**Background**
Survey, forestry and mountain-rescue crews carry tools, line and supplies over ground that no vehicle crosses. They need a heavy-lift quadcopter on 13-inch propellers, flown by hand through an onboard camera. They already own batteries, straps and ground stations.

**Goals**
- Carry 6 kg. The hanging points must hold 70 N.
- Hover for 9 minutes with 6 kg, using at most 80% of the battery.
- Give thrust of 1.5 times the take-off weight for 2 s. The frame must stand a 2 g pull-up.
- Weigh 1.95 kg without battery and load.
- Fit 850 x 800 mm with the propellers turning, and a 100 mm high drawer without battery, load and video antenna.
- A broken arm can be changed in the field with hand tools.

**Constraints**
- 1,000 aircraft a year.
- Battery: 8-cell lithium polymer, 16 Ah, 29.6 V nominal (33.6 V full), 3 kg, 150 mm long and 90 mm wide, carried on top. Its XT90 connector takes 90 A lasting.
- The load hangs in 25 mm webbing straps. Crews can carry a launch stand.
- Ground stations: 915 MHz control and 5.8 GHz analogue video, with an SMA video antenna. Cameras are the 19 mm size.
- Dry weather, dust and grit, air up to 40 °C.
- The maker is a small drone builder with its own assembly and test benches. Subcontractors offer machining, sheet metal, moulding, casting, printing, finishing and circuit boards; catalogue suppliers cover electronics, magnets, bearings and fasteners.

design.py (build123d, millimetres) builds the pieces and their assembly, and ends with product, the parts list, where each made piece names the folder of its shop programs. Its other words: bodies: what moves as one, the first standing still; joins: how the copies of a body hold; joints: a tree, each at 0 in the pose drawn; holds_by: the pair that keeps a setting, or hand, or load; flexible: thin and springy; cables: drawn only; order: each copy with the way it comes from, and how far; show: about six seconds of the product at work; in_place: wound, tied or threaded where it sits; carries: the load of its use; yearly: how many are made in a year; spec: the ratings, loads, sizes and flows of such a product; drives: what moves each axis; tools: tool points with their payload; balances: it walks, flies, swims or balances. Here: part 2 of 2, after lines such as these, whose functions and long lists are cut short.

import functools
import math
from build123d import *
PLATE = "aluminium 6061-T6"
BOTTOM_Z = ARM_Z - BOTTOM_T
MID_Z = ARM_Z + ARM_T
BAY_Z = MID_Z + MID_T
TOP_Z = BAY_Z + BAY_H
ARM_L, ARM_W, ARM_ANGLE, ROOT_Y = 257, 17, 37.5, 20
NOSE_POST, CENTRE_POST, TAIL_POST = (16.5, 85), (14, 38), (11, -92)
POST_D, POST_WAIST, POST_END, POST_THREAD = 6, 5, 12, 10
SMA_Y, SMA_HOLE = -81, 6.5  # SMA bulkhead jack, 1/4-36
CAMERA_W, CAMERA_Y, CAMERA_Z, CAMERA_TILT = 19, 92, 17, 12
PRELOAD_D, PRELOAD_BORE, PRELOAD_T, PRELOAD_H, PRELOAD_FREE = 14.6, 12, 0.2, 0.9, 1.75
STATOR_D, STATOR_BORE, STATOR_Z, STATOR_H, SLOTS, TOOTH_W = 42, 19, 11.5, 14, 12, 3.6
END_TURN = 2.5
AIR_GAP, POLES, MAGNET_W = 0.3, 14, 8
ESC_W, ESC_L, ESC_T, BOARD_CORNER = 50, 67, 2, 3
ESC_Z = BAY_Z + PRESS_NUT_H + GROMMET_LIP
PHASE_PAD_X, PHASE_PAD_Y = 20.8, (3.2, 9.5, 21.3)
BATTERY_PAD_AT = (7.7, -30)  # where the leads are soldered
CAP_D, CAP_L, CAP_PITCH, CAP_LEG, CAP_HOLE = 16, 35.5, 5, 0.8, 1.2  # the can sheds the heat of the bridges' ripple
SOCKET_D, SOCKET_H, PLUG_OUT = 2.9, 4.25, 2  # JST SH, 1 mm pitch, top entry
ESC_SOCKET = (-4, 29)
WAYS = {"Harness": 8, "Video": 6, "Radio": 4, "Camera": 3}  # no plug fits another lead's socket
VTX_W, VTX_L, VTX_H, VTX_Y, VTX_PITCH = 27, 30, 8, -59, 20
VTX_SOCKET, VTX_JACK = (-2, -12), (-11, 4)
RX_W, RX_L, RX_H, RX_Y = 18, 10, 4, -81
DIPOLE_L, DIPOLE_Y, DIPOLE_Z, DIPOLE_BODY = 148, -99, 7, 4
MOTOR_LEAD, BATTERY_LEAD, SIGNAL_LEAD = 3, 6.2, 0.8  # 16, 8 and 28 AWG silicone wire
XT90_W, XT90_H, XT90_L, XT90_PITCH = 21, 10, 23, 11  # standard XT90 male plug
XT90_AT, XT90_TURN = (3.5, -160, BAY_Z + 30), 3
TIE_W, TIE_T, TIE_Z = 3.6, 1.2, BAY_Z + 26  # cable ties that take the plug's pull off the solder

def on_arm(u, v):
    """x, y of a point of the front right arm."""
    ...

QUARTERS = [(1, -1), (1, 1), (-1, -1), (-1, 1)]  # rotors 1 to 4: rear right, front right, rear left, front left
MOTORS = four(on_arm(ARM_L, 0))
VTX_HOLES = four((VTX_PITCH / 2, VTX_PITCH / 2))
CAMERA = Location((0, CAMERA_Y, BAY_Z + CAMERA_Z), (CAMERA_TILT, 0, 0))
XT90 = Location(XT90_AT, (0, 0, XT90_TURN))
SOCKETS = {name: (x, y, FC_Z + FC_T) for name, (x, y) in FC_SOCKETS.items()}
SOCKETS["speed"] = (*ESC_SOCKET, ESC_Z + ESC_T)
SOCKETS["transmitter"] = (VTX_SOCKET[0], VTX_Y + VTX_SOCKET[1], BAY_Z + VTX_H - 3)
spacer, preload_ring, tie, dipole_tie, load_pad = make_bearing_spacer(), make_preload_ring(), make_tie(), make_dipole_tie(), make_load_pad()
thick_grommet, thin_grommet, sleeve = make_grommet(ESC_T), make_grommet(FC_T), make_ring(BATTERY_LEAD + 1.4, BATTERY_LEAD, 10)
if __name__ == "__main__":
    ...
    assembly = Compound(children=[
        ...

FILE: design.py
        *[XT90 * Location((x, 0, 0), (-90, 0, 0)) * sleeve for x in (XT90_PITCH / 2, -XT90_PITCH / 2)],  # Plug sleeve
        *[Location((side * (TAIL_POST[0] - BATTERY_LEAD / 2), TAIL_POST[1], TIE_Z), (45, 0, 0)) * tie for side in (1, -1)],  # Lead tie
    ])


# ---------------------------------------------------------------- wiring
def wire(d, finish, *points, end="frame"):
    """points: (place, direction); end: the body that the last one is on."""
    bodies = ["frame"] * (len(points) - 1) + [end]
    return {"d": d, "finish": finish, "through": [[body, list(at), list(way)] for body, (at, way) in zip(bodies, points)]}


def heading(angle, rise=0):
    return math.cos(math.radians(angle)), math.sin(math.radians(angle)), rise


def motor_lead(sx, sy, k):
    """From the winding along the top of the arm, and in a loop to pad k of its channel."""
    v, inward, lying = (k - 1) * MOTOR_LEAD, 180 + ARM_ANGLE, MID_Z + MOTOR_LEAD / 2 + 0.1
    pad = ESC_Z + ESC_T + MOTOR_LEAD / 2
    loop = [[((40, 40, BAY_Z + 3), heading(283, 0.3)), ((49.5, 16, BAY_Z + 7), heading(268)), ((35, 3.8, pad), heading(185))],
            [((36.5, 39.5, BAY_Z + 4.5), heading(285, 0.4)), ((46.5, 20.5, BAY_Z + 9.5), heading(265)), ((35, 10, pad + 0.8), heading(180, -0.1))],
            [((33.5, 44, BAY_Z + 4), heading(262, 0.7)), ((42, 28.5, BAY_Z + 14.5), heading(290, 0.1)), ((35, 19.5, pad + 2.5), heading(175, -0.35))]][k]
    way = [((*on_arm(ARM_L - 15, v), MID_Z + STATOR_Z - END_TURN - 2.3), heading(inward, -0.1)), ((*on_arm(ARM_L - 40, v), lying), heading(inward)),
           ((*on_arm(66, v), lying), heading(inward)), *loop, ((PHASE_PAD_X, PHASE_PAD_Y[k], pad), heading(180))]
    return wire(MOTOR_LEAD, "black silicone", *(((sx * x, sy * y, z), (sx * a, sy * b, c)) for (x, y, z), (a, b, c) in way))


def battery_lead(side, finish):
    (x, y), tied = BATTERY_PAD_AT, TAIL_POST[0] - (POST_D + BATTERY_LEAD) / 2
    end = (XT90 * Location((side * XT90_PITCH / 2, 5, 0))).position
    near = (XT90 * Location((side * XT90_PITCH / 2, 13, 0))).position
    return wire(BATTERY_LEAD, finish, ((side * x, y, ESC_Z + ESC_T + BATTERY_LEAD / 2), (0, -1, 0)), ((side * x, -37, BAY_Z + 9.6), (0.05 * side, -1, 0.18)),
                ((side * 9.2, -45, BAY_Z + 11.4), (0.2 * side, -1, 0.15)), ((side * 10.4, -66, BAY_Z + 15.5), (-0.12 * side, -1, 0.33)), ((side * tied, TAIL_POST[1], TIE_Z), (-0.1 * side, -1, 0.25)),
                ((side * 3.3 + 1.5, -114, BAY_Z + 29), (0, -1, 0.05)), (near, heading(270 + XT90_TURN)), (end, heading(270 + XT90_TURN)))


def harness(socket, colours, *points, end="frame"):
    """Wires side by side at 1 mm, up out of that socket's plug and through the points."""
    x, y, z = SOCKETS[socket]
    way = [((x, y, z + SOCKET_H + PLUG_OUT), (0, 0, 1)), *points]
    return [wire(SIGNAL_LEAD, f"{colour} silicone", *(((px + k - (len(colours) - 1) / 2, py, pz), to) for (px, py, pz), to in way), end=end) for k, colour in enumerate(colours)]


def into(socket):
    x, y, z = SOCKETS[socket]
    return (x, y, z + SOCKET_H + PLUG_OUT), (0, 0, -1)


# Rail    Source                      Volts          Amperes drawn           Feeds
# VBAT    8-cell pack, on the XT90    29.6 (33.6)    75 hovering, 170 burst  speed controller, by two 8 AWG leads; flight controller (0.5), by the harness
# +10V    speed controller            10             0.1                     its four gate drivers; its 3.3 V regulator, four processors and four current amplifiers
# +10V    flight controller           10             1                       video transmitter, by its six-way lead
# +5V     flight controller           5              0.5                     camera, by its three-way lead; receiver, by its four-way lead; the 3.3 V regulator
# +3V3    flight controller           3.3            0.25                    processor, inertial sensor, barometer, overlay chip, log memory
# Motors 1 to 4: one bridge of six 60 V, 100 A MOSFETs each, by three 16 AWG leads. A motor takes 29 A hovering (5 W in its bridge).
# Each bridge returns through a shunt of its own, which its processor reads: it holds the motor to 50 A (14 W), and cuts it off if it is blocked.
# The flight controller reads the sum. It lets a burst last 3 s (11 K in the plug's contacts), and holds the mean to the XT90's 90 A.
# The bridges' heat goes through gap pad, heat sink and mid plate into the arms: 1.8 K/W, so 38 K hovering, and 4 K more in a burst.
# Throttles, the current signal and telemetry run in the eight-way harness. There is no brake, encoder or fan.
# The stop is the radio's arming switch and its failsafe; the XT90 is the hard disconnect. As on all such craft, there is no fuse.
# Battery, straps and video antenna are the user's; the antenna goes on before power does.
cables = [
    *[motor_lead(sx, sy, k) for sx, sy in QUARTERS for k in range(3)],
    battery_lead(1, "red silicone"), battery_lead(-1, "black silicone"),
    *harness("controller", ["red", "black", "yellow", "green", "white", "white", "white", "white"], ((ESC_SOCKET[0], 22, BAY_Z + 25), (0, 1, 0)), into("speed")),
    *harness("camera", ["red", "black", "yellow"], ((7, 24, BAY_Z + 26), (0, 1, 0)), ((0, 44, BAY_Z + 22), (0, 1, -0.6)), ((0, 62, BAY_Z + 8), (0, 1, 0)),
             ((CAMERA * Location((0, -10.5, -3))).position, (0, 1, 0.2)), end="camera"),  # its sag is the slack for tilting
    *harness("video", ["red", "red", "black", "yellow", "green", "black"], ((-7, -25, BAY_Z + 29), (-0.1, -1, 0)), ((-7.5, -46, BAY_Z + 29), (0, -1, 0)),
             ((-5, -65, BAY_Z + 29.5), (0.3, -1, 0)), ((-2.3, -71, BAY_Z + 23), (0.1, 0, -1)), into("transmitter")),
    *harness("radio", ["red", "black", "white", "green"], ((7.5, -24, BAY_Z + 28), (0.1, -1, 0)), ((8.3, -46, BAY_Z + 28), (0, -1, 0)),
             ((6, -65, BAY_Z + 28.5), (-0.25, -1, -0.1)), ((3, -74, BAY_Z + 20), (-0.1, -0.5, -1)), ((2.8, RX_Y + 2, BAY_Z + RX_H), (0, 0, -1))),
    wire(1.8, "#b98a6a plastic", ((-11, SMA_Y, TOP_Z - 5), (-1, 0, 0)), ((-26.5, -85.5, BAY_Z + 19), (0, -0.4, -1)), ((-19, -88, BAY_Z + 7), (1, 0.3, -0.6)),
         ((VTX_JACK[0], VTX_Y - VTX_L / 2 - 3, BAY_Z + VTX_JACK[1]), (0.2, 1, 0))),
    wire(1.1, "black plastic", ((0, RX_Y - RX_L / 2, BAY_Z + 2.5), (0, -1, 0.3)), ((0, DIPOLE_Y + 6, BAY_Z + DIPOLE_Z), (0, -1, 0.3))),
]


# ---------------------------------------------------------------- product
def named(piece, count, first=1):
    return [f"{piece}-{k}" for k in range(first, first + count)]


def of_motor(n, piece, each=1):
    return named(piece, each, (n - 1) * each + 1)


def put(copies, way=None, travel=20):
    step = {"put": [copies] if isinstance(copies, str) else copies}
    return step if way is None else {**step, "from": list(way), "travel": travel}


def tapped(d, pitch, start, end, male=False):
    return {"male": male, "d": d, "pitch": pitch, "from": list(start), "to": list(end)}


def routed(folder):
    return {"folder": folder, "material": PLATE, "finish": "black anodised"}


def black(screw):
    return {"bought": screw, "finish": "blackened steel"}


def motor_steps(n):
    """The lower bearing is pressed in by its outer ring. The finished rotor is balanced to G6.3, with epoxy putty inside the bell's rim."""
    lower, upper = ([f"Bearing outer ring-{k}", f"Bearing inner ring-{k}"] for k in (2 * n - 1, 2 * n))
    return [
        {"group": f"rotor {n}", "steps": [put(f"Bell-{n}"), put(f"Shaft-{n}", BELOW, 45), put(f"Flux ring-{n}", BELOW, 30), put(of_motor(n, "Magnet", POLES), BELOW, 30),
                                          put(upper, BELOW, 30), put(f"Bearing spacer-{n}", BELOW, 30)]},
        {"group": f"motor {n}", "steps": [
            put(f"Motor base-{n}"), put(lower, BELOW), put(f"Preload ring-{n}", ABOVE), put([f"Stator core-{n}", f"Stator winding-{n}"], ABOVE, 25),
            put(f"@rotor {n}", ABOVE, 35), put(f"Retainer-{n}", BELOW), put(f"Shaft screw-{n}", BELOW)]},
        put(f"@motor {n}", ABOVE), put(of_motor(n, "Motor screw", 4), BELOW)]


def brace_steps(k, brace):
    return [{"group": f"brace {k + 1}", "steps": [put(brace), put(named("Press nut", 4, 11 + 4 * k), ABOVE, 5)]},
            put(f"@brace {k + 1}", ABOVE, 10), put(named("Brace screw", 4, 1 + 4 * k), BELOW)]


ABOVE, BELOW = (0, 0, 1), (0, 0, -1)
NUMBERS = (1, 2, 3, 4)
PROPELLERS = ["Propeller CW-1", "Propeller CCW-1", "Propeller CCW-2", "Propeller CW-2"]
SPINS = (-1, 1, 1, -1)
BRACES = named("Cross brace", 2) + named("Side brace", 2)
STATOR_UNIT = "wound brushless motor stator 4214, 12 slots, 440 rpm/V, 50 A"
TURNS = [(1, 1, 1, 1), (3, 3, 3, 3), (2, 2, 3, 3), (3, 2, 3, 2), (3, 2, 2, 3)]  # arm, climb, roll, pitch, yaw

product = {
    "name": "13-inch heavy-lift FPV quadcopter",
    "yearly": 1000,
    "pieces": {
        "Arm": routed("arm"), "Cross brace": routed("cross_brace"), "Side brace": routed("side_brace"),
        "Bottom plate": routed("bottom_plate"), "Mid plate": routed("mid_plate"), "Top plate": {**routed("top_plate"), "finish": "#484a42 anodised"},
        "Camera plate": routed("camera_plate"), "Nose bumper": routed("nose_bumper"), "Tail bumper": routed("tail_bumper"),
        "Standoff": {"folder": "standoff", "material": "aluminium 6061-T6", "finish": "black anodised"},
        "Battery pad": {"folder": "battery_pad", "material": "rubber EPDM", "finish": "#343c3c rubber"},
        "Load pad": {"folder": "load_pad", "material": "rubber EPDM", "finish": "#343c3c rubber"},
        "Heat sink": routed("heat_sink"),
        "Gap pad": {"folder": "gap_pad", "material": "silicone", "finish": "grey rubber"},
        "Capacitor cradle": {"folder": "capacitor_cradle", "material": "TPU", "finish": "black plastic"},
        "Landing pad": {"folder": "landing_pad", "material": "foam", "finish": "black foam"},
        "Antenna holder": {"folder": "antenna_holder", "material": "TPU", "finish": "black plastic"},
        "Motor base": {"folder": "motor_base", "material": "aluminium 6061-T6", "finish": "black anodised"},
        "Bell": {"folder": "bell", "material": "aluminium 6061-T6", "finish": "black anodised"},
        "Flux ring": {"folder": "flux_ring", "material": "structural steel S355", "finish": "black paint"},
        "Shaft": {"folder": "shaft", "material": "stainless steel 420", "finish": "stainless steel"},
        "Bearing spacer": {"folder": "bearing_spacer", "material": "aluminium 6061-T6", "finish": "aluminium"},
        "Retainer": {"folder": "retainer", "material": "stainless steel 303", "finish": "stainless steel"},
        "Propeller CW": {"folder": "propeller_cw", "material": "PA6-GF30", "finish": "#33373c plastic"},
        "Propeller CCW": {"folder": "propeller_ccw", "material": "PA6-GF30", "finish": "#33373c plastic"},
        "Speed controller": {"folder": "speed_controller", "material": "FR4", "finish": "black plastic"},
        "Flight controller": {"folder": "flight_controller", "material": "FR4", "finish": "black plastic"},
        "Stator core": {"bought": STATOR_UNIT, "material": "electrical steel", "finish": "dark grey steel", "grams": 72},
        "Stator winding": {"bought": STATOR_UNIT, "material": "copper", "finish": "copper", "grams": 58},
        "Magnet": {"bought": "arc magnet N52SH, 14 x 8 x 1.6, nickel plated", "material": "neodymium", "finish": "nickel", "grams": 1.33},
        "Bearing outer ring": {"bought": "BEARING 696"}, "Bearing inner ring": {"bought": "BEARING 696"},
        "Preload ring": {"bought": f"wave spring washer for bearing 696, {PRELOAD_D} x {PRELOAD_BORE} x {PRELOAD_T}, free height {PRELOAD_FREE}, 20 N",
                         "material": "spring steel", "finish": "bright steel", "grams": 0.09, "flexible": True},
        "Shaft screw": black("ISO7380 M3x8"), "Motor screw": black("ISO7380 M4x16"),
        "Propeller washer": {**black("large washer ISO7093 M6, 18 x 1.6"), "material": "mild steel", "grams": 2.8},
        "Propeller nut": black("ISO7040 M6"),
        "Press nut": {"bought": "CLINCH M3"},
        "Root screw": black("ISO7380 M3x20"), "Standoff screw": black("ISO7380 M3x25"), "Bumper screw": black("ISO7380 M3x14"),
        "Brace screw": black("ISO7380 M3x16"), "Top screw": black("ISO7380 M3x8"),
        "Stack screw": black("ISO7380 M3x25"), "Stack nut": {"bought": "ISO10511 M3"},
        "Camera screw": black("ISO4762 M2x6"), "Camera washer": {"bought": "ISO7089 M2"}, "Transmitter screw": black("ISO4762 M2x8"),
        "Lower grommet": {"bought": "damping grommet M3 for a 4 mm hole, 2 mm board", "material": "silicone", "finish": "blue rubber", "grams": 0.15},
        "Upper grommet": {"bought": "damping grommet M3 for a 4 mm hole, 1.6 mm board", "material": "silicone", "finish": "blue rubber", "grams": 0.15},
        "Lead tape": {"bought": "cloth harness tape, 15 wide", "material": "fabric", "finish": "black fabric", "grams": 0.3, "flexible": True},
        "Capacitor": {"bought": f"electrolytic capacitor 2200 uF 50 V, low ESR, 135 C, copper legs, {CAP_D} x {CAP_L}", "material": "aluminium", "finish": "#2f6b55 plastic", "grams": 11},
        **{f"{name} {end}": {"bought": f"JST SH {end}, {ways} ways", "material": "PA6", "finish": "white plastic", "grams": 0.2}
           for name, ways in WAYS.items() for end in ("socket", "plug")},
        "Camera": {"bought": "analogue FPV camera, 19 mm, 5 V 0.6 W, with brass M2 inserts", "material": "ABS", "finish": "black plastic", "grams": 9,
                   "threads": [tapped(2, 0.4, (side * CAMERA_W / 2, 0, 0), (side * (CAMERA_W / 2 - 4.5), 0, 0)) for side in (1, -1)]},
        "Video transmitter": {"bought": "5.8 GHz video transmitter, 25 mW to 3 W, 7 to 28 V, with heat sink", "material": "aluminium", "finish": "black anodised", "grams": 16,
                              "threads": [tapped(2, 0.4, (x, y, 0), (x, y, 5)) for x, y in VTX_HOLES]},
        "Receiver": {"bought": "915 MHz radio receiver, 5 V 0.5 W, in shrink sleeve", "material": "FR4", "finish": "black plastic", "grams": 1.5},
        "Dipole": {"bought": "915 MHz T dipole antenna", "material": "copper in TPU", "finish": "black plastic", "grams": 3.5},
        "Antenna jack": {"bought": "SMA bulkhead jack, right angle, on RG178", "material": "brass", "finish": "gold", "grams": 4,
                         "threads": [tapped(6.35, 0.706, (0, 0, 0), (0, 0, 10), True)]},
        "Jack nut": {"bought": "SMA nut 1/4-36", "material": "brass", "finish": "gold", "grams": 0.4, "threads": [tapped(6.35, 0.706, (0, 0, 0), (0, 0, 2))]},
        "Battery plug": {"bought": "XT90 battery plug, male, 90 A", "material": "PA6", "finish": "#fdc44a plastic", "grams": 8},
        "Lead tie": {"bought": "cable tie 3.6 x 140, nylon, 180 N", "material": "pa66", "finish": "black plastic", "grams": 0.3, "flexible": True},
        "Dipole tie": {"bought": "cable tie 2.5 x 100, nylon, 80 N", "material": "pa66", "finish": "black plastic", "grams": 0.15, "flexible": True},
        "Plug sleeve": {"bought": "heat-shrink sleeve 9 mm", "material": "rubber", "finish": "black rubber", "grams": 0.2},
    },
    "bodies": {"frame": [], **{f"rotor {n}": [
        *(f"{piece}-{n}" for piece in ("Shaft", "Bell", "Flux ring", "Bearing spacer", "Retainer", "Shaft screw", "Propeller washer", "Propeller nut")),
        *of_motor(n, "Magnet", POLES), *of_motor(n, "Bearing inner ring", 2), PROPELLERS[n - 1]] for n in NUMBERS},
        "camera": ["Camera-1", *named("Camera screw", 2), *named("Camera washer", 2)]},
    "joins": [
        *[[nut, "Mid plate-1", "press"] for nut in named("Press nut", 10)],
        *[[nut, brace, "press"] for k, brace in enumerate(BRACES) for nut in named("Press nut", 4, 11 + 4 * k)],
        *[[copy, f"{seat}-{n}", how] for n in NUMBERS for piece, each, seat, how in (
            ("Stator core", 1, "Motor base", "glue"), ("Magnet", POLES, "Flux ring", "glue"), ("Shaft", 1, "Bell", "press"),
            ("Flux ring", 1, "Bell", "press"),  # it also takes retaining compound
            ("Shaft screw", 1, "Shaft", "glue"), ("Motor screw", 4, "Motor base", "glue"),  # threadlocker that a key undoes; all screws without a lock nut take it
            ("Landing pad", 1, "Arm", "glue"), ("Lead tape", 2, "Arm", "glue"))  # both are self-adhesive
          for copy in of_motor(n, piece, each)],
        *[[f"Bearing outer ring-{2 * n - 1}", f"Motor base-{n}", "press"] for n in NUMBERS],
        *[[copy, "Camera-1", "glue"] for copy in named("Camera screw", 2)],  # a nylon locking patch, so that they can be eased to set the tilt
        ["Lead tie-1", "Standoff-7", "tie"], ["Lead tie-2", "Standoff-8", "tie"],
        ["Battery pad-1", "Top plate-1", "glue"], ["Receiver-1", "Mid plate-1", "glue"],  # both by double-sided tape
        *[[copy, "Bottom plate-1", "glue"] for copy in named("Load pad", 2)],  # self-adhesive
        ["Heat sink-1", "Mid plate-1", "glue"], ["Gap pad-1", "Heat sink-1", "glue"],  # by thermal adhesive, and by the pad's tacky face
        ["Capacitor cradle-1", "Standoff-1", "press"], ["Capacitor cradle-1", "Standoff-3", "press"], ["Capacitor-1", "Capacitor cradle-1", "snap"],
        *[[copy, "Antenna holder-1", "tie"] for copy in named("Dipole tie", 2)],
        ["Antenna holder-1", "Standoff-7", "press"], ["Antenna holder-1", "Standoff-8", "press"], ["Dipole-1", "Antenna holder-1", "snap"],
        ["Capacitor-1", "Speed controller-1", "solder"], ["Harness socket-1", "Speed controller-1", "solder"],
        *[[copy, "Flight controller-1", "solder"] for copy in ("Harness socket-2", "Video socket-1", "Radio socket-1", "Camera socket-1")],
        *[[f"{name} plug-{k}", f"{name} socket-{k}", "press"] for name, k in (("Harness", 1), ("Harness", 2), ("Video", 1), ("Radio", 1), ("Camera", 1))],
        ["Video plug-2", "Video transmitter-1", "press"],  # the plugs hold by their friction locks, and pull out by hand
        *[[copy, "Battery plug-1", "crimp"] for copy in named("Plug sleeve", 2)],  # shrunk on by heat
    ],
    "joints": [*({"name": f"rotor {n}", "type": "hinge", "on": "frame", "moves": f"rotor {n}", "at": [*MOTORS[n - 1], MID_Z], "axis": [0, 0, 1]} for n in NUMBERS),
               {"name": "camera tilt", "type": "hinge", "on": "frame", "moves": "camera", "at": [0, CAMERA_Y, BAY_Z + CAMERA_Z], "axis": [1, 0, 0],
                "range": [-59, 60], "holds_by": ["Camera screw-1", "Camera plate-1"]}],  # set by hand; the lens meets a deck at each end
    # 440 rpm/V is 0.0217 N m an ampere: 35 A lasting, 49.6 A at the peak; 10,000 rpm at most.
    # At 11.3 kg a rotor hovers on 28 N, at 6,900 rpm and 0.63 N m, for 10.2 minutes of a 16 Ah pack; its peak torque gives 47 N at 8,900 rpm.
    "drives": [{"joint": f"rotor {n}", "by": [f"Stator core-{n}", f"Flux ring-{n}"], "rated": 0.75, "peak": 1.07, "speed": 60000, "brake": False} for n in NUMBERS],
    "tools": [{"on": "Bottom plate-1", "at": [0, 0, BOTTOM_Z], "payload_kg": 6}],
    "balances": True,
    "cables": cables,
    "order": [
        put("Mid plate-1"), put(named("Press nut", 10), ABOVE, 5), put(named("Stack screw", 4), BELOW, 30),
        *[put(copy, BELOW, 10) for copy in named("Arm", 4)], put("Bottom plate-1", BELOW, 10), put(named("Root screw", 6), BELOW),
        put(named("Standoff", 4), ABOVE, 10), put(named("Standoff screw", 4), BELOW, 30),
        put(["Nose bumper-1", "Tail bumper-1"], BELOW, 10), put(named("Standoff", 4, 5), ABOVE, 10), put(named("Bumper screw", 4), BELOW),
        *[step for k, brace in enumerate(BRACES) for step in brace_steps(k, brace)],
        *[step for n in NUMBERS for step in motor_steps(n)],
        {"put": named("Lead tape", 8), "in_place": "wound"},
        put("Video transmitter-1", ABOVE, 40), put(named("Transmitter screw", 4), BELOW), put("Receiver-1", ABOVE, 40),
        put("Antenna holder-1", ABOVE, 40), put("Dipole-1", ABOVE, 10), {"put": named("Dipole tie", 2), "in_place": "tied"},
        put("Heat sink-1", ABOVE, 40), put("Gap pad-1", ABOVE, 40),
        {"group": "speed controller", "steps": [put("Speed controller-1"), put("Harness socket-1", ABOVE, 5), put(named("Lower grommet", 4), ABOVE, 10),
                                                put("Capacitor-1", ABOVE, 10), put("Capacitor cradle-1", (0, -1, 0), 40)]},
        put("@speed controller", ABOVE, 40),
        {"group": "battery lead", "steps": [put("Battery plug-1"), put(named("Plug sleeve", 2), heading(90 + XT90_TURN), 10)]}, put("@battery lead", ABOVE),
        {"put": named("Lead tie", 2), "in_place": "tied"},
        {"group": "flight controller", "steps": [put("Flight controller-1"), put(["Harness socket-2", "Video socket-1", "Radio socket-1", "Camera socket-1"], ABOVE, 5),
                                                 put(named("Upper grommet", 4), ABOVE, 10)]},
        put("@flight controller", ABOVE, 30), put(named("Stack nut", 4), ABOVE),
        {"group": "camera", "steps": [put("Camera-1"), *[put(f"Camera {piece}-{k}", (side, 0, 0), 10) for k, side in ((1, 1), (2, -1)) for piece in ("plate", "washer", "screw")]]},
        put("@camera", ABOVE, 45), put(named("Harness plug", 2) + named("Video plug", 2) + ["Radio plug-1", "Camera plug-1"], ABOVE, 10),
        {"group": "deck", "steps": [put("Top plate-1"), put("Antenna jack-1", BELOW), put("Jack nut-1", ABOVE), put("Battery pad-1", ABOVE, 5)]},
        put("@deck", ABOVE), put(named("Top screw", 8), ABOVE), put(named("Landing pad", 4) + named("Load pad", 2), BELOW, 10),
        put(PROPELLERS, ABOVE, 30), put(named("Propeller washer", 4), ABOVE), put(named("Propeller nut", 4), ABOVE),
    ],
    "show": [{"move": {f"rotor {n}": SPINS[n - 1] * 360 * sum(turns[n - 1] for turns in TURNS[:k + 1]) for n in NUMBERS}, "seconds": 1.2, "steady": True} for k in range(len(TURNS))],
    "carries": [{"on": ["Bottom plate-1"], "newtons": 70}, {"on": ["Top plate-1"], "newtons": 30}],  # the largest load, and the battery
    "spec": {"grams": 1950, "volts": 29.6,
             "loads": [{"on": "Bottom plate-1", "newtons": 4 * 54, "way": list(BELOW)},
                       *({"on": f"Motor base-{n}", "newtons": 54, "way": list(ABOVE)} for n in NUMBERS),
                       *({"joint": f"rotor {n}", "newton_metres": 1.07} for n in NUMBERS)]},
}
